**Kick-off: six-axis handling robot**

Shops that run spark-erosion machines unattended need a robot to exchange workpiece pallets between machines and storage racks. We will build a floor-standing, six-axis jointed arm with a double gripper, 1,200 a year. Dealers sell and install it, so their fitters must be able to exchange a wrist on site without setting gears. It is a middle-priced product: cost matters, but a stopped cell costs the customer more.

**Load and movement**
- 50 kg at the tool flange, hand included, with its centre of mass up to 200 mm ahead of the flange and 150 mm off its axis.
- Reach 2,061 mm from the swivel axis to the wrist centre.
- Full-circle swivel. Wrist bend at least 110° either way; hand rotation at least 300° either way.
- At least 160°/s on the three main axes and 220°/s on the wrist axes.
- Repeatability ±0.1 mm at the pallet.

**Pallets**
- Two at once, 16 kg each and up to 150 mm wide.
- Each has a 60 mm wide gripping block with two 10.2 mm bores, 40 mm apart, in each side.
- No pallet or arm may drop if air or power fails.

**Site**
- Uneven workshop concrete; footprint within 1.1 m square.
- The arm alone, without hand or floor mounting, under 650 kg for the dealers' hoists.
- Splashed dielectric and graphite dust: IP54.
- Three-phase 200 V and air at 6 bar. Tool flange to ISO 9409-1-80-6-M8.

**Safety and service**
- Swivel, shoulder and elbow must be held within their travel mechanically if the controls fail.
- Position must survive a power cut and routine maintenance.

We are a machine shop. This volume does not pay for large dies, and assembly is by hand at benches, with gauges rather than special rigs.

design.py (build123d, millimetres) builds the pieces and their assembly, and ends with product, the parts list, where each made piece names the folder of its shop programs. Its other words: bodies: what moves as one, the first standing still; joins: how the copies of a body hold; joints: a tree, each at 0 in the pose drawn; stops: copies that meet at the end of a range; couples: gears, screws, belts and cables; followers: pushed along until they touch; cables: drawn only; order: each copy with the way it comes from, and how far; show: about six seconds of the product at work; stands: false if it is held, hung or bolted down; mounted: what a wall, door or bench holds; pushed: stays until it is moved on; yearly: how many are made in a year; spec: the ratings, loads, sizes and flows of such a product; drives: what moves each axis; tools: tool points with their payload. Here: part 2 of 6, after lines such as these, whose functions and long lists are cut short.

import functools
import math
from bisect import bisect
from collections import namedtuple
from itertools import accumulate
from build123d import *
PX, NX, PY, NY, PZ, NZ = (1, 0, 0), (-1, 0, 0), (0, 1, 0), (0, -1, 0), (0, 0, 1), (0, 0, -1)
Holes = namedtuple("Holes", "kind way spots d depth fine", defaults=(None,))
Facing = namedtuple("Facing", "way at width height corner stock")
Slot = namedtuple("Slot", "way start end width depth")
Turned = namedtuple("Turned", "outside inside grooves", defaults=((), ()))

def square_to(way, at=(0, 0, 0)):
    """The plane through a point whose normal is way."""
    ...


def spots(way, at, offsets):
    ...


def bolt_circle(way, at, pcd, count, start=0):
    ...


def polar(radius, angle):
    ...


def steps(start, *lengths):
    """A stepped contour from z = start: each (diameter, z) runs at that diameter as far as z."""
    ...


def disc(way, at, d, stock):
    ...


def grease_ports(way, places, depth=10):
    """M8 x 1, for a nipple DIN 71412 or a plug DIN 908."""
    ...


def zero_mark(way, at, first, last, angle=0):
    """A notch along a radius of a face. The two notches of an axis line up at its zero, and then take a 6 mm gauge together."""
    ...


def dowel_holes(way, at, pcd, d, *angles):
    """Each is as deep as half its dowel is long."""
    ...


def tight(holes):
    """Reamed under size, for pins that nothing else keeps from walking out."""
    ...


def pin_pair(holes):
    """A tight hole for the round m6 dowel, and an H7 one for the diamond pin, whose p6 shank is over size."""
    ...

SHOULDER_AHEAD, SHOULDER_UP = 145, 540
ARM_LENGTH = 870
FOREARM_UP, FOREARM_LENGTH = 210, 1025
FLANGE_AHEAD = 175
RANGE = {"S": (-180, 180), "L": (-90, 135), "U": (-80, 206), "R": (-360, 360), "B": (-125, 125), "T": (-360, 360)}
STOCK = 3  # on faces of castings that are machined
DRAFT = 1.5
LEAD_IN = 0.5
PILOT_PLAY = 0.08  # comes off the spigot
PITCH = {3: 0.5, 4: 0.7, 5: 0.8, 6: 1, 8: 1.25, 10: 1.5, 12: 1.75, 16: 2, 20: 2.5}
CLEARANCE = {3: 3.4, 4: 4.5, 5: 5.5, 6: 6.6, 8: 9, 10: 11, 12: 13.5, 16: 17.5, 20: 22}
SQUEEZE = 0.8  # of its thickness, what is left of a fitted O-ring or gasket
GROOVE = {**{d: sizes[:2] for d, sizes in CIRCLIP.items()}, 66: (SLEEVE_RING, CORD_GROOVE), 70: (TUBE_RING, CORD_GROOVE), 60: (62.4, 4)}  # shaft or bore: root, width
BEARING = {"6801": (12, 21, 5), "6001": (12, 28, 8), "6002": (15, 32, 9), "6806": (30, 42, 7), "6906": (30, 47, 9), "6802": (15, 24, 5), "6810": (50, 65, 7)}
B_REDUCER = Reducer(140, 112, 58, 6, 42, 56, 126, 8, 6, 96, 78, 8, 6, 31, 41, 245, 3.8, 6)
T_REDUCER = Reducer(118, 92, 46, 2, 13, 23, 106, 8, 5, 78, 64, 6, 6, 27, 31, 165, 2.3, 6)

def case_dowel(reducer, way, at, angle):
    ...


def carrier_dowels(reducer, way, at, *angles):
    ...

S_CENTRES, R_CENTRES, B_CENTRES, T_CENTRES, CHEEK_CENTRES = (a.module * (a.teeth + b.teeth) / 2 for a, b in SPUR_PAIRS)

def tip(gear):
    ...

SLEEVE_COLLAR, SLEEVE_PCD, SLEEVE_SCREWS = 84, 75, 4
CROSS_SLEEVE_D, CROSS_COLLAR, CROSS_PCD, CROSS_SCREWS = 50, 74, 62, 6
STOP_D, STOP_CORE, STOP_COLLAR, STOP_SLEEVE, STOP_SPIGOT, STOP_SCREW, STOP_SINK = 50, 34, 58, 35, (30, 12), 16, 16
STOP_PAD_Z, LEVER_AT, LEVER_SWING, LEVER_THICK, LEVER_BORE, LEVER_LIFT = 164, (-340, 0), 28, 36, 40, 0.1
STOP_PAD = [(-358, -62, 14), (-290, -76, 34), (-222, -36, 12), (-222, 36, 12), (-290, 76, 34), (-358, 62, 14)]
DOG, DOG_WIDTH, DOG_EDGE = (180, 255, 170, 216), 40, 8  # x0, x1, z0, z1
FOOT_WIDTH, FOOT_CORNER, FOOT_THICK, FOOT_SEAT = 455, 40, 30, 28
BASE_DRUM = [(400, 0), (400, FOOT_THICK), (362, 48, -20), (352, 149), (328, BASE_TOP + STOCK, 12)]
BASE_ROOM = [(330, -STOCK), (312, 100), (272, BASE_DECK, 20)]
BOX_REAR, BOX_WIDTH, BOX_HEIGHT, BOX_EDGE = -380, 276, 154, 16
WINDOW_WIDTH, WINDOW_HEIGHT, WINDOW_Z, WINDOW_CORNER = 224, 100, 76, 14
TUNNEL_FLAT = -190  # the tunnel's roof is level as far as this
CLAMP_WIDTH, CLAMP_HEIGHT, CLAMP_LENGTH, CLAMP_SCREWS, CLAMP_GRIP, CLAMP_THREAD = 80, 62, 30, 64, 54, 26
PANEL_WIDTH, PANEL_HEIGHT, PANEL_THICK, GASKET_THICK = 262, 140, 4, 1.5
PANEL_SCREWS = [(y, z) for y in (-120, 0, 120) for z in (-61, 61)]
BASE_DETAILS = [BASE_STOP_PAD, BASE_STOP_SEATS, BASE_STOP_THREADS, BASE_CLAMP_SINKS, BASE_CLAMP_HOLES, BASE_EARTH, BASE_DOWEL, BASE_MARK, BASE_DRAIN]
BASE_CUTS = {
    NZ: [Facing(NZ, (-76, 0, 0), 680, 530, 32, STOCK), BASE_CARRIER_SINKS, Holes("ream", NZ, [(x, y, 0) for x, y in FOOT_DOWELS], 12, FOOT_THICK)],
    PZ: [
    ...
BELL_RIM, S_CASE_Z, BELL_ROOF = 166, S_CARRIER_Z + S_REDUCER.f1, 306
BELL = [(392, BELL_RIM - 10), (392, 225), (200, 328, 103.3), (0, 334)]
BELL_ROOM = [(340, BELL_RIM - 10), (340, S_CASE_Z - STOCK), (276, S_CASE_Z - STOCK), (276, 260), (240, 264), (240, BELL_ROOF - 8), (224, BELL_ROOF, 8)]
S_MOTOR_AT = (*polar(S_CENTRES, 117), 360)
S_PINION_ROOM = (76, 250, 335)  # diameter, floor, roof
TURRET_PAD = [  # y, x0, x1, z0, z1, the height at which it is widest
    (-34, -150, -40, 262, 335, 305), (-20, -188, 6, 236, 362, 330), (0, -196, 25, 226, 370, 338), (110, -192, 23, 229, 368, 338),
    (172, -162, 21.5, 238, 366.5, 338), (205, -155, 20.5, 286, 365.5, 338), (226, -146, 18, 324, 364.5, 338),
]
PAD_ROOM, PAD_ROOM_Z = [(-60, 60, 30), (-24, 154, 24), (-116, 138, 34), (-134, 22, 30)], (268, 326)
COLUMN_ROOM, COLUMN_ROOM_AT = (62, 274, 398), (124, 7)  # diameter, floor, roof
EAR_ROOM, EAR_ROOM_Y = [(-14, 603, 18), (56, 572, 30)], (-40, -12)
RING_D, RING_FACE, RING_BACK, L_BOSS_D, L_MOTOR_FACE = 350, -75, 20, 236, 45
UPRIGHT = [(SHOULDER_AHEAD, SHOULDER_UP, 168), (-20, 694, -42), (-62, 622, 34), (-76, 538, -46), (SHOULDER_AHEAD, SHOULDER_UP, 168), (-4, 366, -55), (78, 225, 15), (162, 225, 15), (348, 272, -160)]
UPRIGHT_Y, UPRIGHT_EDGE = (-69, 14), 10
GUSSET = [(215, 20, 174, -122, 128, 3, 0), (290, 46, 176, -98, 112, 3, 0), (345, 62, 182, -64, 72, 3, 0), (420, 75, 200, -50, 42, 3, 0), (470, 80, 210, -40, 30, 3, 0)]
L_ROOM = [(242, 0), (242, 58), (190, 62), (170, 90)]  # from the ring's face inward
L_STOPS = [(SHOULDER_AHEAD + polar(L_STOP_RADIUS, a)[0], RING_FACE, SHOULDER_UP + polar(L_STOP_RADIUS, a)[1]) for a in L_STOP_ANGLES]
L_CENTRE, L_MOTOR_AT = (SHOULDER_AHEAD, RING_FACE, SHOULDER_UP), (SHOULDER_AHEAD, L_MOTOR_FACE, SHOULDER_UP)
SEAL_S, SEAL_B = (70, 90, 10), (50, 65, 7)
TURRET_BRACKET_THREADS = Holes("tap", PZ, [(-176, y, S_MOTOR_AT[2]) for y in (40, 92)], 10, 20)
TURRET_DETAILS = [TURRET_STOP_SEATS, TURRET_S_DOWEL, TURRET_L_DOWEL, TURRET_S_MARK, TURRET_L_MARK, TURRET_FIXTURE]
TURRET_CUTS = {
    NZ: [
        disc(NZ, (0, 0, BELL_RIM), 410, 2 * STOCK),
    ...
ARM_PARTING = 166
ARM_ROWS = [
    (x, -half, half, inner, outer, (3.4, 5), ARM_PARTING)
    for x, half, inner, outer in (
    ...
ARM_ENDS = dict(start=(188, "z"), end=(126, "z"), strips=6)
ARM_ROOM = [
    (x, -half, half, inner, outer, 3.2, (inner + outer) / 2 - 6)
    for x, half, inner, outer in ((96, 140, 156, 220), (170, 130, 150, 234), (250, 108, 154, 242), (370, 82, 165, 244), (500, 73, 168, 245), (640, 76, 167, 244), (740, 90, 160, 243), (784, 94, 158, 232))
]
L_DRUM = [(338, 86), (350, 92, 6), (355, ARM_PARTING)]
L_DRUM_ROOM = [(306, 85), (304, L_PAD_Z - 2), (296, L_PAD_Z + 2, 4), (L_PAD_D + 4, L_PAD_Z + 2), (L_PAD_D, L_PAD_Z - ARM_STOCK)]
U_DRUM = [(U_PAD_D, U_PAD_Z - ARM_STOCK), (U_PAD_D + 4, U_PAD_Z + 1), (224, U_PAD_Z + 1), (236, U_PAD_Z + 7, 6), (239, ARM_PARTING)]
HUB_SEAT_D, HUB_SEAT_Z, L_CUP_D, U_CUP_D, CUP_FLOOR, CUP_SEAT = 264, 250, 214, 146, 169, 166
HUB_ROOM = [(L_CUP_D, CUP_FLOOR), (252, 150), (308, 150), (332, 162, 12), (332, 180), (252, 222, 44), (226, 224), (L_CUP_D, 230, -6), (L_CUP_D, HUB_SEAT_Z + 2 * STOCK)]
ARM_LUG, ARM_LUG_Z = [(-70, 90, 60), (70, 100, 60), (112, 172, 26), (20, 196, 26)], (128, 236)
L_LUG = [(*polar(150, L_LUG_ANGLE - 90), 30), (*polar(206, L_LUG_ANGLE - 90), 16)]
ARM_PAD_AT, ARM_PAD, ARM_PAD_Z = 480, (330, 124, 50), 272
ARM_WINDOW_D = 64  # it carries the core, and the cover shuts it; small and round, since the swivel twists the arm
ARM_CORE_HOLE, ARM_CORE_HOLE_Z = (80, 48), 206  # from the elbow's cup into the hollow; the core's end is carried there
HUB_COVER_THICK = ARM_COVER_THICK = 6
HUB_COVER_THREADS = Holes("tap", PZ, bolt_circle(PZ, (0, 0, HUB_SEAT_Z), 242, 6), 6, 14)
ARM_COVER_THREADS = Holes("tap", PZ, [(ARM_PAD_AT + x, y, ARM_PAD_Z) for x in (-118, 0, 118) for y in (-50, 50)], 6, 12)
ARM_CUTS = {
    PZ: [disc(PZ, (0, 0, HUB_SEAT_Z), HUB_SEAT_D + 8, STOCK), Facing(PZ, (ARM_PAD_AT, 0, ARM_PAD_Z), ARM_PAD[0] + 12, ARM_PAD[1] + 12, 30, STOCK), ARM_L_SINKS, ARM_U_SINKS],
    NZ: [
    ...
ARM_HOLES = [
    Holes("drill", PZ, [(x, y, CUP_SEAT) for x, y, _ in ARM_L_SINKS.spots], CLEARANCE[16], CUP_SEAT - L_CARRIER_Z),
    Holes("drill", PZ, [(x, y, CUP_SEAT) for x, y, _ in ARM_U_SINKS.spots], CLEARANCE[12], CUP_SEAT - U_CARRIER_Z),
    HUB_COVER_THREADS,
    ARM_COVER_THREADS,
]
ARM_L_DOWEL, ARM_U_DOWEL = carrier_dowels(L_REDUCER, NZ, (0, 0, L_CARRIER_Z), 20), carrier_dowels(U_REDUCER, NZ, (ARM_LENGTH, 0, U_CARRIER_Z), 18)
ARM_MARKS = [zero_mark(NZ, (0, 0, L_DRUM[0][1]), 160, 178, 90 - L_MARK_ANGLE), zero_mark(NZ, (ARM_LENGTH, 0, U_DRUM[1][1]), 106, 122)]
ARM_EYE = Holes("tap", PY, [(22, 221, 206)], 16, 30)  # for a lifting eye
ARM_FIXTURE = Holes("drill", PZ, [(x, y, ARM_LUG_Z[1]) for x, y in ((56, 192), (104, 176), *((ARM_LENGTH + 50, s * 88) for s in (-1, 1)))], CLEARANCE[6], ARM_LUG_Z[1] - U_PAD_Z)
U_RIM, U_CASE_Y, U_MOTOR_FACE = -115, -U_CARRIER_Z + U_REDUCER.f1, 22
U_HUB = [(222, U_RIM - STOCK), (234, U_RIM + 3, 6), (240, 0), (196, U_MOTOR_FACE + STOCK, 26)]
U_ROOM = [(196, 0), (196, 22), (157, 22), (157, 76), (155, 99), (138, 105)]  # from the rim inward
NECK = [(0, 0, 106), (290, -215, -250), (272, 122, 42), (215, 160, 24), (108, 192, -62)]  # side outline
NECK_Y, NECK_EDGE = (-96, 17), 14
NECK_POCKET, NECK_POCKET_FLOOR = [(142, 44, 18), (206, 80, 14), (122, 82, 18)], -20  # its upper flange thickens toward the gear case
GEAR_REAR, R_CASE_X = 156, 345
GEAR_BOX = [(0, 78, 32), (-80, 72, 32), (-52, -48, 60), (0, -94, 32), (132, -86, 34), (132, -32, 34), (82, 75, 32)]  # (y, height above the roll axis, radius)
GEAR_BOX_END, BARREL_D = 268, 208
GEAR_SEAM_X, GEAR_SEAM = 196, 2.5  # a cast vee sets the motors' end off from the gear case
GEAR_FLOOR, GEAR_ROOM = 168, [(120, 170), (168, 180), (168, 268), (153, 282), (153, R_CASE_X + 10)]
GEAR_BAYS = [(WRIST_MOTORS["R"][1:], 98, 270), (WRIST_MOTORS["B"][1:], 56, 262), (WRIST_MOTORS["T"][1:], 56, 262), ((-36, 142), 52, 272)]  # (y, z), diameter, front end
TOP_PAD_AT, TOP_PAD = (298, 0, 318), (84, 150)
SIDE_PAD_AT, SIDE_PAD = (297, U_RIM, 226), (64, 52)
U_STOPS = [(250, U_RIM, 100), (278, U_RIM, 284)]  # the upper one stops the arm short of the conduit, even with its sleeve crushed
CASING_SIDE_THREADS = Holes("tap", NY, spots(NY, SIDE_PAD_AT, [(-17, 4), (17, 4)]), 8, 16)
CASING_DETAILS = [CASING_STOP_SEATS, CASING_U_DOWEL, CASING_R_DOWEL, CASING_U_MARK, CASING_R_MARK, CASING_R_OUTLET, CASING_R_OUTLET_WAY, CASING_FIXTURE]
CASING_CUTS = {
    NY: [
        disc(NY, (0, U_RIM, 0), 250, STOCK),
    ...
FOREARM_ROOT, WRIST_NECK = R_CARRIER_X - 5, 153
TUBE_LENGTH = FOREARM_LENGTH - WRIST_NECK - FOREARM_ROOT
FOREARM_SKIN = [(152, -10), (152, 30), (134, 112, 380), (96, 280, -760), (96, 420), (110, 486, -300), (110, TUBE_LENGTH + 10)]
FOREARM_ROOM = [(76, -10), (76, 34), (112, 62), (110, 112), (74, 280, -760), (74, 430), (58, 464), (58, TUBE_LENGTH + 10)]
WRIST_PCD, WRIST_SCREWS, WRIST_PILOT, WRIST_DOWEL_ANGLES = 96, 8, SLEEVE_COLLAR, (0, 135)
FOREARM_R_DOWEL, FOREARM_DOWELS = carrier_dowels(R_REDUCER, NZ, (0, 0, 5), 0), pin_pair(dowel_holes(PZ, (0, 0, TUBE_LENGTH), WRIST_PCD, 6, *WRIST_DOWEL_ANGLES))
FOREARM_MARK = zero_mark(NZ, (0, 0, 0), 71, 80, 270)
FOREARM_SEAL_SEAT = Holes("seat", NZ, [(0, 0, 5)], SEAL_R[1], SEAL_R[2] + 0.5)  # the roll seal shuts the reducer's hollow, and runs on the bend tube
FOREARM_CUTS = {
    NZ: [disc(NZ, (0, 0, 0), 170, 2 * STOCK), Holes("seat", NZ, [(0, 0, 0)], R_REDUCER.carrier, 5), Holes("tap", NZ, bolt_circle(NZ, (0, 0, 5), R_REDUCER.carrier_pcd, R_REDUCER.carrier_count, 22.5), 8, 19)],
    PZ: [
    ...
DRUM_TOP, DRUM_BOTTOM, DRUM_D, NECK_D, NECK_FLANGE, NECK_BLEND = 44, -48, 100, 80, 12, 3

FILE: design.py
WRIST_SKIN = [(110, -WRIST_NECK - 10), (110, -WRIST_NECK + NECK_FLANGE + STOCK), (90, -WRIST_NECK + NECK_FLANGE + STOCK + 1), (NECK_D, -WRIST_NECK + NECK_FLANGE + 9, -5), (NECK_D, 0)]
WRIST_FLANGE_BACK = Turned(steps(NECK_FLANGE, (120, NECK_FLANGE + 9)), steps(NECK_FLANGE, (NECK_D + 2, NECK_FLANGE + 9)))  # cut away, from the flange's face
WRIST_CORE_D, WRIST_LOW_CORE_D = 59, 53
WRIST_PINION_BAY = Holes("sink", NX, [(-41, 0, 0)], 67, 20)  # round the bend pinion's teeth, cut in one holding with the sleeve's seat
WRIST_FLANGE_HOLES = Holes("drill", NX, bolt_circle(NX, (-WRIST_NECK, 0, 0), WRIST_PCD, WRIST_SCREWS, 22.5), CLEARANCE[6], NECK_FLANGE)
WRIST_SLEEVE_THREADS = Holes("tap", NX, bolt_circle(NX, (3 - WRIST_NECK, 0, 0), SLEEVE_PCD, SLEEVE_SCREWS), 4, 8)
WRIST_DOWELS = dowel_holes(NX, (-WRIST_NECK, 0, 0), WRIST_PCD, 6, *(-angle for angle in WRIST_DOWEL_ANGLES))._replace(depth=NECK_FLANGE)
WRIST_B_DOWELS = carrier_dowels(B_REDUCER, PZ, (0, 0, DRUM_TOP), 0, 135)
B_PILOT_EASE = 0.15  # on the bore: the bend reducer's spigot only guides it onto its dowel and diamond pin, which locate it
WRIST_MARK = zero_mark(NX, (-WRIST_NECK, 0, 0), 51, 60, 270)
WRIST_DETAILS = [WRIST_FLANGE_HOLES, WRIST_SLEEVE_THREADS, WRIST_DOWELS, WRIST_B_DOWELS, WRIST_MARK]
WRIST_CUTS = {
    NX: [disc(NX, (-WRIST_NECK, 0, 0), 120, 2 * STOCK), Holes("seat", NX, [(-WRIST_NECK, 0, 0)], WRIST_PILOT, 3), Holes("seat", NX, [(3 - WRIST_NECK, 0, 0)], 66, 110)],
    PZ: [
        disc(PZ, (0, 0, DRUM_TOP), DRUM_D + 8, 2 * STOCK),
        Holes("seat", PZ, [(0, 0, DRUM_TOP)], 66 + B_PILOT_EASE, DRUM_TOP + 26),
        Holes("tap", PZ, bolt_circle(PZ, (0, 0, DRUM_TOP), B_REDUCER.carrier_pcd, B_REDUCER.carrier_count, 22.5), 6, 13),
    ],
    NZ: [
        disc(NZ, (0, 0, DRUM_BOTTOM), DRUM_D + 8, 2 * STOCK),
        Holes("seat", NZ, [(0, 0, DRUM_BOTTOM)], SEAL_B[1], SEAL_B[2] + BEARING["6810"][2]),
        Holes("sink", NZ, [(0, 0, DRUM_BOTTOM + SEAL_B[2] + BEARING["6810"][2])], 61, 12),
    ],
}
YOKE_GAP, YOKE_TOP, YOKE_BOTTOM = (DRUM_BOTTOM - 2, DRUM_TOP + 2), DRUM_TOP + B_REDUCER.f0, -66
TOP_CHEEK = [(0, 0, 79), (84, 0, 42)]
TOP_CHEEK_FLATS = 150  # the jaws grip it there
LOW_CHEEK = [(0, 0, 72), (99, -22, 40), (99, 22, 40)]
BRIDGE = [(CHEEK_CENTRES, 0, 29.5), (108, -26, 24), (108, 26, 24)]
BRIDGE_ROOM = 2.5  # a shallow scallop in each side of the wrist's neck clears the bridge at the ends of the bend
T_CARRIER_X = FLANGE_AHEAD - 12
T_CASE_X = T_CARRIER_X - T_REDUCER.f1
NOSE = [(70, 92), (122, 118, 27), (124, T_CASE_X + 10)]
YOKE_CORES = (104, 84)  # in the top cheek and in the nose
SIDE_COVER_SCREWS = [(-60, 0), *((x, s * y) for x, y in ((-20, 57), (45, 56), (112, 48)) for s in (1, -1))]
YOKE_B_DOWEL, YOKE_T_DOWEL = case_dowel(B_REDUCER, PZ, (0, 0, YOKE_TOP), 0), case_dowel(T_REDUCER, PX, (T_CASE_X, 0, 0), 90)
YOKE_B_MARK, YOKE_T_MARK = zero_mark(PZ, (0, 0, YOKE_TOP), 75, 84, 180), zero_mark(PX, (T_CASE_X, 0, 0), 58, 66, 180)
YOKE_OUTLET = grease_ports(PZ, [(108, 0, YOKE_TOP)])  # from the twist gear's room, just behind its reducer
YOKE_CUTS = {
    PZ: [
        Facing(PZ, (20, 0, YOKE_TOP), 240, 190, 32, 2 * STOCK),
        Holes("seat", PZ, [(0, 0, YOKE_TOP)], B_REDUCER.body, YOKE_TOP - YOKE_GAP[1] + 1),
        Holes("tap", PZ, bolt_circle(PZ, (0, 0, YOKE_TOP), B_REDUCER.case_pcd, B_REDUCER.case_count, 22.5), 6, 16),
        YOKE_OUTLET,
        YOKE_OUTLET._replace(kind="drill", d=6, depth=62),
    ],
    NZ: [
        Facing(NZ, (34, 0, YOKE_BOTTOM), 240, 180, 32, 2 * STOCK),
        Holes("seat", NZ, [(0, 0, YOKE_BOTTOM)], CROSS_SLEEVE_D + 1, YOKE_GAP[0] - YOKE_BOTTOM + 1),
        Holes("seat", NZ, [(CHEEK_CENTRES, 0, YOKE_BOTTOM)], CROSS_SLEEVE_D + 1, 60),
        Holes("tap", NZ, [spot for x in (0, CHEEK_CENTRES) for spot in bolt_circle(NZ, (x, 0, YOKE_BOTTOM), CROSS_PCD, CROSS_SCREWS, 30)], 4, 9),
        Holes("tap", NZ, [(x, y, YOKE_BOTTOM) for x, y in SIDE_COVER_SCREWS], 5, 11),
    ],
    PX: [
        disc(PX, (T_CASE_X, 0, 0), 130, 2 * STOCK),
        Holes("seat", PX, [(T_CASE_X, 0, 0)], T_REDUCER.body, 24),
        Holes("seat", PX, [(T_CASE_X - 24, 0, 0)], 50, 26),
        Holes("tap", PX, bolt_circle(PX, (T_CASE_X, 0, 0), T_REDUCER.case_pcd, T_REDUCER.case_count, 22.5), 5, 12),
    ],
}
# The grease cover bears on the reducer's flange, with an O-ring in a rebate; its skirt stays clear of the yoke.
TOP_RING, TOP_COVER_SEAT, TOP_COVER_GAP = (113, 1.5), B_REDUCER.f1 - B_REDUCER.f0, 0.5
TOP_COVER = Turned(
    [(158, TOP_COVER_GAP), (158, 16), (143, 25.5, 10), (24, 35, 250)],
    steps(TOP_COVER_GAP, (141, TOP_COVER_SEAT), (116.4, TOP_COVER_SEAT + SQUEEZE * TOP_RING[1]), (112.4, 17)) + [(50, 27), (0, 27)],
)
TOP_COVER_PLUG = grease_ports(PZ, [(0, 0, 35)], 8)
TOP_COVER_SINKS = Holes("sink", PZ, bolt_circle(PZ, (0, 0, 31), B_REDUCER.case_pcd, B_REDUCER.case_count, 22.5), 11, 12)
TOP_COVER_HOLES = TOP_COVER_SINKS._replace(kind="drill", d=CLEARANCE[6], depth=18)
SIDE_COVER_HEIGHT, SIDE_COVER_ROOM, SIDE_COVER_ROOM_R, SIDE_COVER_EDGE = 32, 26, 46.5, 6
SIDE_GROOVE_R, SIDE_GROOVE_WIDTH = 49.2, 2.5
SIDE_COVER_SINKS = Holes("sink", PZ, [(x, y, SIDE_COVER_HEIGHT) for x, y in SIDE_COVER_SCREWS], 9.5, 5.5)
SIDE_COVER_HOLES = SIDE_COVER_SINKS._replace(kind="drill", d=CLEARANCE[5], depth=SIDE_COVER_HEIGHT)
SIDE_COVER_GREASE = grease_ports(PZ, [(CHEEK_CENTRES / 2, 30, SIDE_COVER_HEIGHT)], SIDE_COVER_HEIGHT - SIDE_COVER_ROOM)
# ISO 9409-1-80-6-M8: six M8 on an 80 circle, 50 H7 bore, 8 H7 dowel hole.
TOOL_PCD, TOOL_BORE, TOOL_DOWEL, T_PILOT = 80, 50, 8, 40
T_PILOT_PLAY = 0.15  # the spigot only guides the flange onto its dowel and diamond pin, which locate it
TOOL_FLANGE = Turned(steps(-3, (T_PILOT - T_PILOT_PLAY, 0), (100, 12)), [(0, 6), (TOOL_BORE, 6), (TOOL_BORE, 12)])
TOOL_THREADS = Holes("tap", PZ, bolt_circle(PZ, (0, 0, 12), TOOL_PCD, 6, 30), 8, 12)
TOOL_DOWEL_HOLE = Holes("ream", PZ, spots(PZ, (0, 0, 12), [polar(TOOL_PCD / 2, 0)]), TOOL_DOWEL, 12)
TOOL_SINKS = Holes("sink", PZ, bolt_circle(PZ, (0, 0, 12), T_REDUCER.carrier_pcd, T_REDUCER.carrier_count, 15), 11, 6.5)
TOOL_HOLES = TOOL_SINKS._replace(kind="drill", d=CLEARANCE[6], depth=12)
TOOL_T_DOWELS = pin_pair(carrier_dowels(T_REDUCER, PZ, (0, 0, 12), 45, 165)._replace(depth=12))
TOOL_MARK = zero_mark(PZ, (0, 0, 12), 46, 54, 180)

# ---------------------------------------------------------------- connector plate (x to the right, y up, seen from behind) and battery board
Socket = namedtuple("Socket", "at cut flange screws")
SOCKETS = Socket((-47, 26), (112, 35), (140, 43), (130, 32)), Socket((58, -31), (65, 35), (93, 43), (83, 32))  # heavy rectangular connectors, sizes 24 B and 10 B
SOCKET_FOOT, SOCKET_BACK, SOCKET_OVER_LEVERS = 4, 16, 57
USER_SOCKET, AIR_INLET, EARTH_STUD, EARTH_LUG = (-28, -30), (-62, -30), (-94, -30), (26, 1, 7)  # the lug: length, thickness, barrel
LUG_AXIS = EARTH_LUG[2] / 2 + 0.1
PORT_THREAD, PORT_PITCH, PORT_BACK, AIR_INLET_HEIGHT, AIR_BORE = 16, 1.5, 15, 18, 6
# A hatch in the plate carries board and battery, and comes out with them on a loop of lead; the plate and the harness stay as they are.
HATCH_AT, HATCH_SIZE, HATCH_WINDOW, HATCH_SCREWS, HATCH_GASKET_THICK = (73, 26), (96, 56), (70, 42), (84, 40), 3
BOARD_SIZE, BOARD_THICK, BOARD_HOLES, STANDOFF = (60, 36), 1.6, (52, 28), 40
BOARD_BATTERY_PLUG, BOARD_OUTPUT_PLUG = (-15, 12), (0, -12)
BATTERY_SIZE, BATTERY_SCREWS, CLIP_LENGTH, CLIP_FOOT, CLIP_WALL = (52, 15, 30), 26, 40, 2, 1.5  # the pack stands on edge under the board, and slides out between the standoffs


def four(at, sizes):
    return [(at[0] + sx * sizes[0] / 2, at[1] + sy * sizes[1] / 2) for sx in (-1, 1) for sy in (-1, 1)]


def through(thick, d, places, kind="tap"):
    return Holes(kind, PZ, [(x, y, thick) for x, y in places], d, thick)


PANEL_HOLES = through(PANEL_THICK, CLEARANCE[6], PANEL_SCREWS, "drill")
PANEL_SOCKET_THREADS = through(PANEL_THICK, 4, [spot for socket in SOCKETS for spot in four(socket.at, socket.screws)])
PANEL_PORTS = through(PANEL_THICK, PORT_THREAD + 0.3, [USER_SOCKET, AIR_INLET], "drill")
PANEL_EARTH = through(PANEL_THICK, 6, [EARTH_STUD])
PANEL_HATCH_THREADS = through(PANEL_THICK, 4, four(HATCH_AT, HATCH_SCREWS))
PANEL_THREADS = [PANEL_SOCKET_THREADS, PANEL_EARTH, PANEL_HATCH_THREADS]
GASKET_HOLES = through(GASKET_THICK, CLEARANCE[6], PANEL_SCREWS, "drill")
HATCH_HOLES, HATCH_GASKET_HOLES = (through(thick, CLEARANCE[4], four((0, 0), HATCH_SCREWS), "drill") for thick in (PANEL_THICK, HATCH_GASKET_THICK))
CLIP_SCREWS = [(0, s * BATTERY_SCREWS / 2) for s in (-1, 1)]
HATCH_THREADS = HATCH_BOARD_THREADS, HATCH_BATTERY_THREADS = through(PANEL_THICK, 3, four((0, 0), BOARD_HOLES)), through(PANEL_THICK, 3, CLIP_SCREWS)

# ---------------------------------------------------------------- covers and brackets that carry harness and conduit
CONDUIT_D, TAIL_D, CONDUIT_WALL, PROTECTOR = 46, 36, 3, (56, 16)  # a protector ring: outside, width


def clamp_spots(*clamps):
    """Screw places of clamps (x, y, heading of the bore)."""
    return [(x + polar(s * CLAMP_SCREWS / 2, heading + 90)[0], y + polar(s * CLAMP_SCREWS / 2, heading + 90)[1]) for x, y, heading in clamps for s in (-1, 1)]


BRACKET_THICK = 8
BRACKET = [(-176, 92, 18), (-226, -52, -28), (-285, -104, 14), (-285, -126, 14), (-250, -240, -56), (-176, -316, 14), (-102, -316, 14), (-102, -254, 14), (-110, -200, -30), (-126, -104, 14), (-118, -50, -30)]
BRACKET_HARNESS, BRACKET_CONDUIT = (-172, -14, 180), [(-252, -115, -90), (-112, -285, 0)]
BRACKET_HOLES = through(BRACKET_THICK, CLEARANCE[10], [spot[:2] for spot in TURRET_BRACKET_THREADS.spots], "drill")
BRACKET_THREADS = through(BRACKET_THICK, 6, clamp_spots(BRACKET_HARNESS, *BRACKET_CONDUIT))
HUB_COVER_D = HUB_SEAT_D - 4
HUB_COVER_HOLES = through(HUB_COVER_THICK, CLEARANCE[6], [spot[:2] for spot in HUB_COVER_THREADS.spots], "drill")
ARM_COVER = (ARM_PAD[0] - 4, ARM_PAD[1] - 4, ARM_PAD[2] - 12)
ARM_CONDUIT = (24, -18, 0)  # from the cover's middle
ARM_COVER_HOLES = through(ARM_COVER_THICK, CLEARANCE[6], [(x - ARM_PAD_AT, y) for x, y, _ in ARM_COVER_THREADS.spots], "drill")
ARM_COVER_CLAMPS = through(ARM_COVER_THICK, 6, clamp_spots(ARM_CONDUIT))
ARM_RELIEF = Holes("drill", PZ, [(ARM_PAD_AT + x, y, ARM_PAD_Z) for x, y in clamp_spots(ARM_CONDUIT)[:1]], 8, 5)  # under the tip of a clamp's screw
# The outrigger's origin is under the outer corner of its bend.
OUTRIGGER_THICK, OUTRIGGER_BEND, OUTRIGGER_WIDTH, OUTRIGGER_FOOT, OUTRIGGER_Z = 6, 8, 60, 56, 192
OUTRIGGER_CLAMP, OUTRIGGER_TIP = (-100, -208, 0), (-122, -250, -166)  # the tip's x, outer y, inner y
OUTRIGGER_THREADS = through(OUTRIGGER_THICK, 6, clamp_spots(OUTRIGGER_CLAMP))
OUTRIGGER_HOLES = Holes("drill", PY, [(x - SIDE_PAD_AT[0], 0, z - OUTRIGGER_Z) for x, _, z in CASING_SIDE_THREADS.spots], CLEARANCE[8], OUTRIGGER_THICK)
JUNCTION_AT, JUNCTION, JUNCTION_WALL, JUNCTION_LID = (305, 0, TOP_PAD_AT[2]), (110, 190, 90), 5, 10  # height
JUNCTION_SCREWS = four((0, 0), (JUNCTION[0] - 16, JUNCTION[1] - 16))
UNIT_FOOT = 4
TERMINALS_AT, TERMINALS, VALVES_AT, VALVES = (-28, 0), (26, 70, 28), (20, 0), (44, 70, 30)
GLAND_Z, INLET_Z, HARNESS_Z, LEAD_D, GLAND_FLATS = 22, 48, 60, 9, {16: 19, 40: 46, 50: 55}
GLAND_THREAD, GLAND_HEX, INSERT_D, INSERT_THICK = JUNCTION_WALL + 2, 6, {40: 35, 50: 44}, 7  # a rubber insert in each conduit gland seals the box round the cables
INSERT_SQUEEZE = {40: 1.25, 50: 1.6}  # an insert is so much over its seat: on each side a tenth of the rubber between cable and wall
ELBOW_RADIUS, ELBOW_ANGLE, ELBOW_DIP = 40, 45, 28  # the conduit leaves the box forward and down, out of the lower arm's sweep
STRAPS, STRAP_WIDTH = (310, 405), 10
WRIST_LOOP = 210  # how far the grippers' leads hang under the wrist

# ---------------------------------------------------------------- double gripper: x along the flange's axis
# A rotary feed-through takes air and signals across the twist, so that no lead winds round the wrist. Both its faces are ISO 9409-1-80-6-M8.
FEED_LENGTH, FEED_D, FEED_RING = 60, 100, (124, 2, 43)  # the stator's ring: outside, from, to
FEED_BOX, FEED_BOX_AT = (70, 44, 41), (62, 38)  # the housing of the slip rings' brushes
FEED_INLETS, FEED_INLET_WAY, FEED_PLUG = [(-22, 74, 33), (-4, 74, 21)], (-1, 0, -1), (14, 16)  # elbow plugs on the stator; a plug's diameter and length
FEED_OUTLETS, FEED_OUTLET_Z = (205, -25), 52  # angles of the rotor's plugs
# A forked stay on the side cover holds the stator by its pin, and leaves it free to follow the rotor's run-out
FEED_PIN, STAY_THICK, STAY_SCREWS = (10, 108, 20), 4, [(126, s * 36) for s in (-1, 1)]  # the pin: diameter, reach from the axis, ahead of the flange
STAY_FORK, STAY_SLOT = FLANGE_AHEAD + FEED_PIN[2], FEED_PIN[0] / 2 + 0.3
STAY = [(*STAY_SCREWS[0], 8), (STAY_FORK + 6, -STAY_SLOT - 6, 6), (STAY_FORK - 3, 0, -STAY_SLOT), (STAY_FORK + 6, STAY_SLOT + 6, 6), (*STAY_SCREWS[1], 8)]
STAY_HOLES = through(STAY_THICK, CLEARANCE[5], STAY_SCREWS, "drill")
SIDE_COVER_STAY = Holes("tap", PZ, [(x, y, SIDE_COVER_HEIGHT) for x, y in STAY_SCREWS], 5, 12)
ADAPTER_D, ADAPTER_LENGTH, ADAPTER_WEB = 110, 25, 10
ADAPTER = Turned(steps(-5, (TOOL_BORE - PILOT_PLAY, 0), (ADAPTER_D, ADAPTER_LENGTH)), steps(-5, (24, ADAPTER_LENGTH)))
ADAPTER_SINKS = Holes("sink", PZ, bolt_circle(PZ, (0, 0, ADAPTER_LENGTH), TOOL_PCD, 6, 30), 14.5, ADAPTER_LENGTH - ADAPTER_WEB)
ADAPTER_HOLES = ADAPTER_SINKS._replace(kind="drill", d=CLEARANCE[8], depth=ADAPTER_LENGTH)
ADAPTER_DOWEL = Holes("ream", NZ, [(TOOL_PCD / 2, 0, 0)], TOOL_DOWEL, 8)
BEAM_SCREWS, BEAM_DOWELS = four((0, 0), (40, 30)), [(-44, 0), (44, 0)]
ADAPTER_THREADS = Holes("tap", PZ, [(x, y, ADAPTER_LENGTH) for x, y in BEAM_SCREWS], 8, 18)

ADAPTER_BEAM_DOWELS = Holes("ream", PZ, [(x, y, ADAPTER_LENGTH) for x, y in BEAM_DOWELS], 8, 8)
BEAM_DEPTH, BEAM_LENGTH, BEAM_THICK, BEAM_CHAMFER = 120, 320, 50, 36
GRIPPER_AT, GRIPPER, GRIPPER_SCREWS = [(BEAM_DEPTH / 2, s * 92) for s in (-1, 1)], (64, 126, 56), (44, 90)
BEAM_SINKS = Holes("sink", PX, [(BEAM_DEPTH, y, z) for y, z in BEAM_SCREWS], 14.5, 56)
BEAM_HOLES = Holes("drill", NX, [(0, y, z) for y, z in BEAM_SCREWS], CLEARANCE[8], BEAM_DEPTH - BEAM_SINKS.depth + 1)
BEAM_DOWEL_HOLES = Holes("ream", NX, [(0, y, z) for y, z in BEAM_DOWELS], 8, 12)
BEAM_GRIPPER_SINKS = Holes("sink", PZ, [(x, y, BEAM_THICK / 2) for at in GRIPPER_AT for x, y in four(at, GRIPPER_SCREWS)], 11, 10)
BEAM_GRIPPER_HOLES = BEAM_GRIPPER_SINKS._replace(kind="drill", d=CLEARANCE[6], depth=BEAM_THICK)
GRIPPER_PORT = (-GRIPPER[0] / 2 - 12, 0, 18)  # the mouth of the plug for air and sensors
BEAM_COVER, BEAM_COVER_AT, BEAM_COVER_THICK, BEAM_COVER_SCREWS = (BEAM_DEPTH - 2, 108), (BEAM_DEPTH / 2, -40), 2, (104, 88)
BEAM_COVER_HOLES = through(BEAM_COVER_THICK, CLEARANCE[4], four((0, 0), BEAM_COVER_SCREWS), "drill")
BEAM_COVER_THREADS = Holes("tap", PZ, [(x, y, BEAM_THICK / 2) for x, y in four(BEAM_COVER_AT, BEAM_COVER_SCREWS)], 4, 10)
JAW, JAW_AT, JAW_PROUD, JAW_STROKE, JAW_NEWTONS = (36, 30, 22), 45, 4, 13, 1470
# A pallet is taken by its gripping block, which has two bores in each side. The fingers' four pins enter these, and carry its weight, turn and tilt in shear;
PALLET_BLOCK, JAW_RESERVE = 60, 1  # the block's width; the stroke that is left when the fingers grip it
FINGER, FINGER_FOOT, FINGER_KEY, FINGER_PIN = (60, 34, 50), 10, 3, (10, 24, 10)  # a pin: diameter, length, proud
FINGER_GROOVE = JAW[0] + 0.15  # it goes over the jaw after anodising
FINGER_FACE = PALLET_BLOCK / 2 - (JAW_AT - JAW_STROKE + JAW_RESERVE)
FINGER_PIN_HOLES = tight(Holes("ream", NY, [(s * 20, FINGER_FACE, 36) for s in (-1, 1)], FINGER_PIN[0], FINGER_PIN[1] - FINGER_PIN[2]))
FINGER_HOLES = through(FINGER_FOOT, CLEARANCE[6], [(s * 10, -9) for s in (-1, 1)], "drill")


# ================================================================ ways of drawing
def belt_runs(circles):
    """The straight runs of a belt laid anticlockwise round circles (x, y, radius); a negative radius is a hollow corner."""
    runs = []
    for (x0, y0, r0), (x1, y1, r1) in zip(circles, [*circles[1:], circles[0]]):
        out = math.atan2(y1 - y0, x1 - x0) - math.acos((r0 - r1) / math.hypot(x1 - x0, y1 - y0))
        runs.append(((x0 + r0 * math.cos(out), y0 + r0 * math.sin(out)), (x1 + r1 * math.cos(out), y1 + r1 * math.sin(out))))
    return runs


def belt(circles, plane=Plane.XY):
    """The face inside that belt."""
    runs, edges = belt_runs(circles), []
    for (a, b), (c, _) in zip(runs, [*runs[1:], runs[0]]):
        edges += [Edge.make_line(a, b), Edge.make_tangent_arc(b, Vector(b) - Vector(a), c)]
    return plane * Face(Wire(edges))


def corners(x0, x1, y0, y1, radius):
    """The circles of a rounded rectangle."""
    return [(x0 + radius, y0 + radius, radius), (x1 - radius, y0 + radius, radius), (x1 - radius, y1 - radius, radius), (x0 + radius, y1 - radius, radius)]


def centred(sizes, radius, at=(0, 0)):
    return corners(at[0] - sizes[0] / 2, at[0] + sizes[0] / 2, at[1] - sizes[1] / 2, at[1] + sizes[1] / 2, radius)


def slab(face, ahead, behind=0, edge=0, draft=DRAFT):
    """A face drawn out from the parting, with draft and rounded edges, along its normal and against it."""
    normal = face.normal_at()
    with BuildPart() as piece:
        for way, depth in ((1, ahead), (-1, behind)):
            if depth:
                extrude(face if way > 0 else -face, depth, taper=draft)
                if edge:
                    fillet(piece.faces().sort_by(Axis((0, 0, 0), normal * way))[-1].edges(), edge)
    return piece.part


def revolved(points, plane=Plane.XY, closed=False):
    """A solid of revolution about the plane's normal; unless closed, the contour is joined to the axis."""
    points = list(points)
    if not closed:
        points = [(0, points[0][1])] * bool(points[0][0]) + points + [(0, points[-1][1])] * bool(points[-1][0])
    with BuildPart() as piece:
        with BuildSketch(Plane(plane.origin, plane.x_dir, -plane.y_dir)):
            with BuildLine():
                for a, b in zip(points, [*points[1:], points[0][:2]]):
                    ends = (a[0] / 2, a[1]), (b[0] / 2, b[1])
                    RadiusArc(*ends, -b[2]) if len(b) > 2 else Line(*ends)
            make_face()
        revolve(axis=Axis(plane.origin, plane.z_dir))
    return piece.part


def contour(turned):
    """The closed contour of a turned piece, up the outside and down the bore, with its square outer corners broken."""
    outside, inside = list(turned.outside), list(turned.inside) or [(0, turned.outside[0][1]), (0, turned.outside[-1][1])]
    inside = [(0, outside[0][1])] * (not inside[0][0] and inside[0][1] > outside[0][1]) + inside
    inside += [(0, outside[-1][1])] * (not inside[-1][0] and inside[-1][1] < outside[-1][1])
    points, broken = outside + inside[::-1], []
    for before, point, after in zip([points[-1], *points], points, [*points[1:], points[0]]):
        a, b = Vector((point[0] - before[0]) / 2, point[1] - before[1]), Vector((after[0] - point[0]) / 2, after[1] - point[1])
        square = len(point) == len(after) == 2 and abs(a.dot(b)) < 1e-9 and a.X * a.Y == 0
        if square and point[0] and a.cross(b).Z > 0 and min(a.length, b.length) > 1.5 * LEAD_IN:
            broken += [(point[0] + 2 * cut.X, point[1] + cut.Y) for cut in (a.normalized() * -LEAD_IN, b.normalized() * LEAD_IN)]
        else:
            broken.append(point)
    return broken


def lathed(turned):
    """A turned piece with its grooves for circlips and seals."""
    with BuildPart() as piece:
        add(revolved(contour(turned), closed=True))
        for d, z in turned.grooves:
            root, width = GROOVE[d]
            mouth = d + math.copysign(1, d - root)
            add(revolved([(root, z), (mouth, z), (mouth, z + width), (root, z + width)], closed=True), mode=Mode.SUBTRACT)
    return piece.part


def cutter(feature):
    """What one machined feature takes away, under the plane z = 0 (a facing: above it)."""
    if isinstance(feature, Facing):
        with BuildPart() as swept:
            with BuildSketch():
                Circle(feature.corner) if feature.width == 2 * feature.corner else RectangleRounded(feature.width, feature.height, feature.corner)
            extrude(amount=feature.stock + 1)
        return swept.part
    if isinstance(feature, Slot):
        with BuildPart() as swept:
            with BuildSketch(Plane.XY.offset(1)):
                SlotCenterPoint(square_to(feature.way, feature.start).to_local_coords(Vector(feature.end)) / 2, (0, 0), feature.width)
            extrude(amount=-feature.depth - 1)
        return swept.part
    d, depth = feature.d, feature.depth
    if feature.kind == "tap":
        core, run_out = tap_drill(feature), 2 * pitch_of(feature)
        return revolved([(core, -depth - run_out), (core, -depth), (d, -depth), (d, 0)])
    if feature.kind in ("seat", "ream"):
        return revolved([(d, -depth), (d, -LEAD_IN), (d + 2 * LEAD_IN, 0)])
    return revolved([(d, -depth), (d, 0)])


def pitch_of(holes):
    return holes.fine or PITCH[holes.d]


def tap_drill(holes):
    return round(holes.d - pitch_of(holes) + 0.01, 1)


def machined(*features):
    """Cuts the features out of the piece that is being built."""
    for feature in features:
        places = feature.spots if isinstance(feature, Holes) else [feature.at if isinstance(feature, Facing) else feature.start]
        tool = cutter(feature).solid()
        add([square_to(feature.way, at).location * tool for at in places], mode=Mode.SUBTRACT)


def every(cuts):
    return [feature for side in cuts.values() for feature in side]


def with_draft(x0, x1, z0, z1, reach):
    """The room between drafted stock faces, for a casting that is parted on y = 0; the sizes hold at y = +-reach."""
    more = reach * math.tan(math.radians(1))
    return slab(belt(corners(x0 - more, x1 + more, z0 - more, z1 + more, 10), Plane.XZ), reach, reach, draft=1)


def section(x, y0, y1, z0, z1, n, mid, slope, strips):
    """The outline across X at x: y0 to y1 wide at height mid, z0 to z1 high. n: 2 an ellipse, 6 nearly square; (above, below). Both halves lean in from mid by slope."""
    y, half, edges = (y0 + y1) / 2, (y1 - y0) / 2, []
    for high, power in zip((z1 - mid, z0 - mid), n):
        lean = min(slope * abs(high), 0.6 * half)
        turns = [k * math.pi / 400 for k in range(401)]
        rise = [abs(math.sin(t)) ** (2 / power) if 0 < k < 400 else 0 for k, t in enumerate(turns)]
        fine = [Vector(x, y + (half - lean * r) * math.copysign(abs(math.cos(t)) ** (2 / power), math.cos(t)), mid + high * r) for t, r in zip(turns, rise)]
        run = [0, *accumulate((b - a).length for a, b in zip(fine, fine[1:]))]
        marks = [(bisect(run, s := run[-1] * k / 12) - 1, s) for k in range(1, 12)]
        points = [fine[0], *(fine[i] + (fine[i + 1] - fine[i]) * ((s - run[i]) / (run[i + 1] - run[i])) for i, s in marks), fine[-1]]
        ways = [Vector(0, -lean, way * high).normalized() * (run[-1] / 12) for way in (1, -1)]
        curve, span = Edge.make_spline(points, ways, parameters=list(range(13)), scale=False).geom_adaptor(), 12 // strips
        edges += [Edge.make_spline(points[k : k + span + 1], [Vector(curve.DN(t, 1)) for t in (k, k + span)], parameters=list(range(span + 1)), scale=False) for k in range(0, 12, span)]
    return Wire(edges)


def rounded(row, depth, how):
    """Rows that close an end over depth: a "dome", or a barrel about "z"."""
    x, y0, y1, z0, z1, n, mid = row
    y, out = (y0 + y1) / 2, []
    for f in (0.12, 0.2, 0.3, 0.4, 0.5, 0.6, 0.7, 0.8, 0.87, 0.93, 0.97, 0.99, 1):
        fz = f if how == "dome" else 1 - (1 - f) ** 4 * 1.3
        out.append((x + depth * (1 - math.sqrt(1 - f * f)), y + (y0 - y) * f, y + (y1 - y) * f, mid + (z0 - mid) * fz, mid + (z1 - mid) * fz, n, mid))
    return out


def even(rows):
    """Rows at even steps, on curves that pass through the given ones and never overshoot them."""
    flat = [(*r[:5], *(r[5] if isinstance(r[5], tuple) else (r[5], r[5])), r[6]) for r in rows]
    gaps = [math.hypot(b[0] - a[0], max(abs(v - u) for u, v in zip(a[1:5], b[1:5]))) for a, b in zip(flat, flat[1:])]
    rates = [[(v - u) / h for u, v in zip(a, b)] for a, b, h in zip(flat, flat[1:], gaps)]
    slopes = [rates[0], *([2 * p * q / (p + q) if p * q > 0 else 0 for p, q in zip(a, b)] for a, b in zip(rates, rates[1:])), rates[-1]]
    out, count = [], min(max(round(sum(gaps) / 15), 20), 40)
    for i in range(count):
        s, k = i * sum(gaps) / (count - 1), 0
        while k < len(gaps) - 1 and s > gaps[k]:
            s, k = s - gaps[k], k + 1
        t, h = s / gaps[k], gaps[k]
        r = [(1 + 2 * t) * (1 - t) ** 2 * a + t * (1 - t) ** 2 * h * p + t * t * (3 - 2 * t) * b + t * t * (t - 1) * h * q for a, b, p, q in zip(flat[k], flat[k + 1], slopes[k], slopes[k + 1])]
        out.append((*r[:5], (r[5], r[6]), r[7]))
    return out


def body(rows, start=None, end=None, draft=DRAFT, at=Plane.XY, strips=1):
    """A smooth solid along X through rows (x, y0, y1, z0, z1, n, mid); start and end, (depth, how), round those ends; each half is lofted in strips."""
    if start:
        rows = rounded(rows[0], *start) + rows[1:]
    if end:
        rows = rows[:-1] + rounded(rows[-1], -end[0], end[1])[::-1]
    rows = even(rows)
    near = [(rows[max(k - 1, 0)], rows[min(k + 1, len(rows) - 1)]) for k in range(len(rows))]
    steep = [min(math.hypot(1, max(abs(b[1] - a[1]), abs(b[2] - a[2])) / (b[0] - a[0])), 4) for a, b in near]
    return Solid.make_loft([at * section(*r, math.tan(math.radians(draft)) * s, strips) for r, s in zip(rows, steep)])


# ================================================================ castings: the body as cast, the room that a core keeps, the piece as machined
@functools.cache
def base_body():
    with BuildPart() as casting:
        ground = Plane.XY.offset(-STOCK)
        add(slab(belt(corners(-FOOT_WIDTH / 2, FOOT_WIDTH / 2, -FOOT_WIDTH / 2, FOOT_WIDTH / 2, FOOT_CORNER), ground), FOOT_THICK + STOCK, edge=4))
        add(revolved(BASE_DRUM))
        box = slab(belt(corners(BOX_REAR - 40, -100, -BOX_WIDTH / 2, BOX_WIDTH / 2, 24), ground), BOX_HEIGHT + STOCK, edge=BOX_EDGE)
        add(box & slab(belt(corners(BOX_REAR - 2 * STOCK, 0, -200, 200, 10), ground), 200, draft=1))
        add(slab(belt(STOP_PAD, Plane.XY.offset(BOX_HEIGHT - 4)), STOP_PAD_Z + STOCK - BOX_HEIGHT + 4))
    return casting.part


@functools.cache
def base_room():
    """Hollow under the deck, and the tunnel to the connector plate."""
    with BuildPart() as room:
        add(revolved(BASE_ROOM))
        with BuildSketch(square_to(NX, (0, 0, WINDOW_Z - 8))):
            RectangleRounded(WINDOW_WIDTH - 24, WINDOW_HEIGHT - 12, WINDOW_CORNER)
        for x, width in ((TUNNEL_FLAT, WINDOW_WIDTH - 12), (BOX_REAR - 10, WINDOW_WIDTH)):
            with BuildSketch(square_to(NX, (x, 0, WINDOW_Z))):
                RectangleRounded(width, WINDOW_HEIGHT, WINDOW_CORNER)
        loft(ruled=True)
    return room.part


def make_base():
    with BuildPart() as base:
        add(base_body())
        add(base_room(), mode=Mode.SUBTRACT)
        machined(*every(BASE_CUTS), *BASE_DETAILS)
    return base.part


@functools.cache
def turret_body():
    with BuildPart() as casting:
        add(revolved(BELL) & with_draft(-300, 300, BELL_RIM - 2.5, 400, 200))
        add(body([(y, -x1, -x0, z0, z1, (4.5, 6), mid) for y, x0, x1, z0, z1, mid in TURRET_PAD], draft=0, at=Plane((0, 0, 0), PY, PZ)))
        add(slab(belt(UPRIGHT, Plane.XZ), -UPRIGHT_Y[0], UPRIGHT_Y[1], UPRIGHT_EDGE))
        add(body(GUSSET, at=Plane((0, 0, 0), PZ, PY)))
        ring = [(RING_D - 12, RING_FACE - STOCK), (RING_D - 4, RING_FACE + 1, 4), (RING_D, 0), (RING_D - 1, RING_BACK - 10), (RING_D - 21, RING_BACK, 10)]
        boss = [(L_BOSS_D + 18, RING_BACK), (L_BOSS_D + 2, RING_BACK + 8, -8), (L_BOSS_D, L_MOTOR_FACE + STOCK)]
        add(revolved(ring + boss, square_to(PY, (SHOULDER_AHEAD, 0, SHOULDER_UP))))
        for x, _, z in L_STOPS:
            add(revolved([(STOP_COLLAR + 6, 0), (STOP_COLLAR + 2, STOCK - RING_FACE)], square_to(NY, (x, 0, z))))
        add(slab(belt(corners(*DOG, 10), Plane.XZ), DOG_WIDTH / 2, DOG_WIDTH / 2, DOG_EDGE))
    return casting.part


@functools.cache
def turret_rooms():
    """The swivel's gear room with its bays for the pinion, under the pad and in the column; and the pocket of the shoulder reducer."""
    with BuildPart() as swivel:
        add(revolved(BELL_ROOM))
        for (d, floor, roof), at, r in ((S_PINION_ROOM, S_MOTOR_AT[:2], 6), (COLUMN_ROOM, COLUMN_ROOM_AT, 20)):
            add(revolved([(d - 2 * r, floor), (d, floor + r, r), (d, roof - r), (d - 2 * r, roof, r)], Plane(at)))
        floor, roof = PAD_ROOM_Z
        add(slab(belt(PAD_ROOM, Plane.XY.offset((floor + roof) / 2)), (roof - floor) / 2, (roof - floor) / 2, 10))
    with BuildPart() as shoulder:
        add(revolved([(L_ROOM[0][0], -STOCK), *L_ROOM[1:]], square_to(PY, L_CENTRE)))
        add(slab(belt(EAR_ROOM, Plane.XZ.offset(-sum(EAR_ROOM_Y) / 2)), *[(EAR_ROOM_Y[1] - EAR_ROOM_Y[0]) / 2] * 2, 8))
    return swivel.part, shoulder.part


def make_turret():
    with BuildPart() as turret:
        add(turret_body())
        add(turret_rooms(), mode=Mode.SUBTRACT)
        machined(*every(TURRET_CUTS), *TURRET_DETAILS)
    return turret.part


@functools.cache
def arm_body():
    parting = Plane.XY.offset(ARM_PARTING)
    with BuildPart() as casting:
        add(body(ARM_ROWS, **ARM_ENDS))
        add(revolved(L_DRUM))
        add(revolved(U_DRUM, Plane((ARM_LENGTH, 0, 0))))
        add(slab(belt(L_LUG, parting.offset(-8)), 0, ARM_PARTING - 8 - L_DRUM[0][1] - 1, 3))
        add(slab(belt(ARM_LUG, parting), ARM_LUG_Z[1] - ARM_PARTING, ARM_PARTING - ARM_LUG_Z[0], 14))
        add(revolved([(HUB_SEAT_D + 4, CUP_FLOOR), (HUB_SEAT_D, HUB_SEAT_Z + STOCK)]))
        length, width, corner = ARM_PAD
        add(slab(belt(corners(ARM_PAD_AT - length / 2, ARM_PAD_AT + length / 2, -width / 2, width / 2, corner), Plane.XY.offset(ARM_PAD_Z - 30)), 30 + STOCK))
        add(revolved(L_DRUM_ROOM), mode=Mode.SUBTRACT)
        add(revolved([(U_CUP_D - 8, CUP_FLOOR), (U_CUP_D, CUP_FLOOR + 4, 4), (U_CUP_D + 7, ARM_PAD_Z)], Plane((ARM_LENGTH, 0, 0))), mode=Mode.SUBTRACT)
    return casting.part


@functools.cache
def arm_room():
    """One hollow from the shoulder's hub to the elbow's cup."""
    with BuildPart() as room:
        add([body(ARM_ROOM, start=(24, "dome"), end=(24, "dome")), revolved(HUB_ROOM)])
        with BuildSketch(square_to(PX, (ARM_LENGTH - 130, 0, ARM_CORE_HOLE_Z))):
            SlotOverall(*ARM_CORE_HOLE)
        extrude(amount=80)
    return room.part


def arm_window(reach=92):
    """From the middle of the room out to reach."""
    return slab(Face(Wire.make_circle(ARM_WINDOW_D / 2 + 2, Plane((ARM_PAD_AT, 0, 200)))), reach)


def make_lower_arm():
    with BuildPart() as arm:
        add(arm_body())
        add(arm_room(), mode=Mode.SUBTRACT)
        add(arm_window(), mode=Mode.SUBTRACT)
        machined(*every(ARM_CUTS), *ARM_HOLES, ARM_RELIEF, ARM_L_DOWEL, ARM_U_DOWEL, *ARM_MARKS, ARM_EYE, ARM_FIXTURE)
    return arm.part


def gear_box_section(x, share, inset=0):
    """The gear box's outline, blended by share into the round barrel."""
    blended = []
    for y, z, radius in GEAR_BOX:
        to_y, to_z = polar(3, math.degrees(math.atan2(z, y)))
        blended.append((y + (to_y - y) * share, z + (to_z - z) * share, radius + (BARREL_D / 2 - 3 - radius) * share - inset))
    return belt(blended, square_to(PX, (x, 0, FOREARM_UP)))


@functools.cache
def casing_body():
    with BuildPart() as box:
        shares = [k / 8 for k in range(9)]
        loft([gear_box_section(GEAR_BOX_END + (R_CASE_X + 8 - GEAR_BOX_END) * t, t * t * (3 - 2 * t)) for t in shares])
        rear, root, front = (gear_box_section(GEAR_SEAM_X + s * GEAR_SEAM, 0, 0 if s else GEAR_SEAM) for s in (-1, 0, 1))
        extrude(front, GEAR_BOX_END - GEAR_SEAM_X - GEAR_SEAM)
        loft([rear, root, front], ruled=True)
        extrude(rear, GEAR_REAR - 10 - GEAR_SEAM_X)
        add(with_draft(GEAR_REAR - 2.5, R_CASE_X + 2.5, 0, 400, 180), mode=Mode.INTERSECT)
    with BuildPart() as casting:
        add(revolved(U_HUB, square_to(PY)))
        add(slab(belt(NECK, Plane.XZ), -NECK_Y[0], NECK_Y[1], NECK_EDGE))
        add(box.part)
        x, _, z = TOP_PAD_AT
        add(slab(belt(corners(x - TOP_PAD[0] / 2, x + TOP_PAD[0] / 2, z - 60, z + 5, 6), Plane.XZ), TOP_PAD[1] / 2, TOP_PAD[1] / 2, 4))
        x, y, z = SIDE_PAD_AT
        add(slab(belt(corners(x - SIDE_PAD[0] / 2 - 3, x + SIDE_PAD[0] / 2 + 3, z - SIDE_PAD[1] / 2 - 3, z + SIDE_PAD[1] / 2 + 3, 12), Plane.XZ), STOCK - y))
        for x, y, z in U_STOPS:
            add(revolved([(STOP_COLLAR + 8, 0), (STOP_COLLAR + 2, STOCK - y)], square_to(NY, (x, 0, z))))
        add(slab(belt(NECK_POCKET, Plane.XZ.offset(-U_RIM)), 0, NECK_POCKET_FLOOR - U_RIM, 8, 2), mode=Mode.SUBTRACT)
    return casting.part


@functools.cache
def casing_rooms():
    """The wrist's gear room with its bays, and the pocket of the elbow reducer."""
    with BuildPart() as gears:
        add(revolved(GEAR_ROOM, square_to(PX, (0, 0, FOREARM_UP))))
        for (y, z), d, front in GEAR_BAYS:
            rear = GEAR_FLOOR + 3
            add(revolved([(d, rear), (d, front - 12), (d - 24, front, 12)], square_to(PX, (0, y, z))))
    return gears.part, revolved([(U_ROOM[0][0], -STOCK), *U_ROOM[1:]], square_to(PY, (0, U_RIM, 0)))


def make_elbow_housing():
    with BuildPart() as housing:
        add(casing_body())
        add(casing_rooms(), mode=Mode.SUBTRACT)
        machined(*every(CASING_CUTS), *CASING_DETAILS)
    return housing.part


@functools.cache
def forearm_body():
    return revolved(FOREARM_SKIN) & with_draft(-100, 100, -STOCK, TUBE_LENGTH + STOCK, 80)


def make_forearm():
    with BuildPart() as forearm:
        add(forearm_body())
        add(revolved(FOREARM_ROOM), mode=Mode.SUBTRACT)
        machined(*every(FOREARM_CUTS), FOREARM_SEAL_SEAT, FOREARM_R_DOWEL, *FOREARM_DOWELS, FOREARM_MARK)
    return forearm.part


@functools.cache
def wrist_base_body():
    with BuildPart() as casting:
        add(revolved(WRIST_SKIN, square_to(PX)) & with_draft(-WRIST_NECK - STOCK, 50, -80, 80, 60))
        add(revolved([(DRUM_D, -60), (DRUM_D, 60)]) & with_draft(-80, 80, DRUM_BOTTOM - STOCK, DRUM_TOP + STOCK, 60))
        fillet(casting.edges(Select.NEW).filter_by(GeomType.BSPLINE).filter_by_position(Axis.Z, -NECK_D / 2 - 1, NECK_D / 2 + 1), NECK_BLEND)
        with Locations([polar(CHEEK_CENTRES, end) for end in RANGE["B"]]):
            Cylinder(BRIDGE[0][2] + BRIDGE_ROOM, NECK_D, mode=Mode.SUBTRACT)
    return casting.part


def wrist_base_room(reach=6):
    """A T of cored ways for the three mitre shafts, out to reach beyond the faces."""
    with BuildPart() as room:
        add(revolved(steps(DRUM_BOTTOM - reach, (WRIST_LOW_CORE_D, -23), (WRIST_CORE_D + 1, DRUM_TOP + reach))))
        add(revolved(steps(-WRIST_NECK - reach, (WRIST_CORE_D, -18)), square_to(PX)))
    return room.part


def make_wrist_base():
    with BuildPart() as wrist:
        add(wrist_base_body())
        add(wrist_base_room(), mode=Mode.SUBTRACT)
        add(revolved(WRIST_FLANGE_BACK.outside + WRIST_FLANGE_BACK.inside[::-1], square_to(PX, (-WRIST_NECK, 0, 0)), closed=True), mode=Mode.SUBTRACT)
        machined(*every(WRIST_CUTS), WRIST_PINION_BAY, *WRIST_DETAILS)
    return wrist.part

@functools.cache
def yoke_body():
    low, high = YOKE_GAP
    with BuildPart() as casting:
        extrude(belt(TOP_CHEEK, Plane.XY.offset(high - 4)), YOKE_TOP - high + 14)
        extrude(belt(LOW_CHEEK, Plane.XY.offset(YOKE_BOTTOM - 10)), low - YOKE_BOTTOM + 14)
        reach = TOP_CHEEK[0][2] + 2
        with BuildSketch(Plane.YZ):
            lean = reach * math.tan(math.radians(1))
            Polygon((-reach, low - lean), (0, low), (reach, low - lean), (reach, high + lean), (0, high), (-reach, high + lean), align=None)
        extrude(amount=200, both=True, mode=Mode.SUBTRACT)
        extrude(belt(BRIDGE, Plane.XY.offset(low - 6)), high - low + 12)
        add(revolved(NOSE, square_to(PX)))
        add(with_draft(-100, T_CASE_X + STOCK, YOKE_BOTTOM - STOCK, YOKE_TOP + STOCK, TOP_CHEEK_FLATS / 2), mode=Mode.INTERSECT)
    return casting.part


def yoke_rooms(reach=6):
    """The cored way through the top cheek, and the pocket of the flange reducer, out to reach beyond the faces."""
    top, nose = YOKE_CORES
    return [
        revolved(steps(YOKE_GAP[1] - 2, (top, YOKE_TOP + reach))),
        revolved(steps(T_CASE_X - 21, (nose, T_CASE_X + reach)), square_to(PX)),
    ]


def make_wrist_yoke():
    with BuildPart() as yoke:
        add(yoke_body())
        add(yoke_rooms(), mode=Mode.SUBTRACT)
        machined(*every(YOKE_CUTS), YOKE_B_DOWEL, YOKE_T_DOWEL, YOKE_B_MARK, YOKE_T_MARK)
    return yoke.part


# ================================================================ gears, shafts and other turned pieces
def flank(gear, count=5):
    """Points (radius, half the gap's angle) up one involute flank, from the root to the tip."""
    module, pitch = gear.module, gear.module * gear.teeth / 2
    base, root, top = pitch * math.cos(math.radians(20)), pitch - 1.25 * module, pitch + module

    def involute(radius):
        angle = math.acos(min(base / radius, 1))
        return math.tan(angle) - angle

    low = max(base, root)
    radii = [low + (top - low) * (k / (count - 1)) ** 1.5 for k in range(count)]
    return [(r, (math.pi / 2 + gear.thin) * module / (2 * pitch) + involute(r) - involute(pitch)) for r in [root] * (root < base) + radii]


def toothed(gear):
    """The ring of a spur gear's teeth, one of them on +x."""
    side, step = flank(gear), 2 * math.pi / gear.teeth
    radial = len(side) > 5
    edges = []
    for k in range(gear.teeth):
        rising, falling, following = ([(r * math.cos(middle + s * a), r * math.sin(middle + s * a)) for r, a in side] for middle, s in (((k - 0.5) * step, 1), ((k + 0.5) * step, -1), ((k + 0.5) * step, 1)))
        for points in (rising, falling):
            edges += [Edge.make_line(*points[:2])] * radial + [Edge.make_three_point_arc(points[radial], points[-3], points[-1])]
        edges += [Edge.make_line(rising[-1], falling[-1]), Edge.make_line(falling[0], following[0])]
    return Plane.XY.offset(gear.z0) * Face(Wire(edges))


def keyway(key, bore, length, z0=0):
    """Cuts a hub's keyway toward +x in the piece that is being built."""
    with Locations((0, 0, z0)):
        Box(bore / 2 + key.hub_depth, key.width, length, align=(Align.MIN, Align.CENTER, Align.MIN), mode=Mode.SUBTRACT)


def keyseat(key, shaft, z):
    """What an end mill takes out of a shaft, on +x."""
    with BuildPart() as slot:
        with BuildSketch(Plane((shaft / 2 - key.shaft_depth, 0, z), PZ, PX)):
            SlotOverall(key.length, key.width)
        extrude(amount=key.shaft_depth + 1)
    return slot.part


def tooth_gaps(gear):
    """What the hob takes away."""
    with BuildPart() as gaps:
        with BuildSketch(Plane.XY.offset(gear.z0)):
            Circle(tip(gear) / 2 + 1)
            add(Plane.XY.offset(-gear.z0) * toothed(gear), mode=Mode.SUBTRACT)
        extrude(amount=gear.z1 - gear.z0)
    return gaps.part


def spline_broach(spline):
    """The corners of the broach for a spline's hub: teeth of full thickness, a quarter module higher than the shaft's, one of them on +x."""
    side, step = flank(spline)[-5:], 360 / spline.teeth
    side = [(r, math.degrees(gap - spline.thin * spline.module / (2 * r))) for r, gap in (side[0], side[2], side[4])]
    side[-1] = side[-1][0] + spline.module / 4, side[-1][1] + (side[2][1] - side[1][1]) * spline.module / 4 / (side[2][0] - side[1][0])
    return [polar(r, k * step + s * (gap - step / 2)) for k in range(spline.teeth) for s in (1, -1) for r, gap in side[::s]]


def splined_hub(turned, spline, *holes):
    with BuildPart() as hub:
        add(lathed(turned))
        with BuildSketch():
            Polygon(*spline_broach(spline), align=None)
        extrude(amount=turned.inside[1][1], mode=Mode.SUBTRACT)
        machined(*holes)
    return hub.part
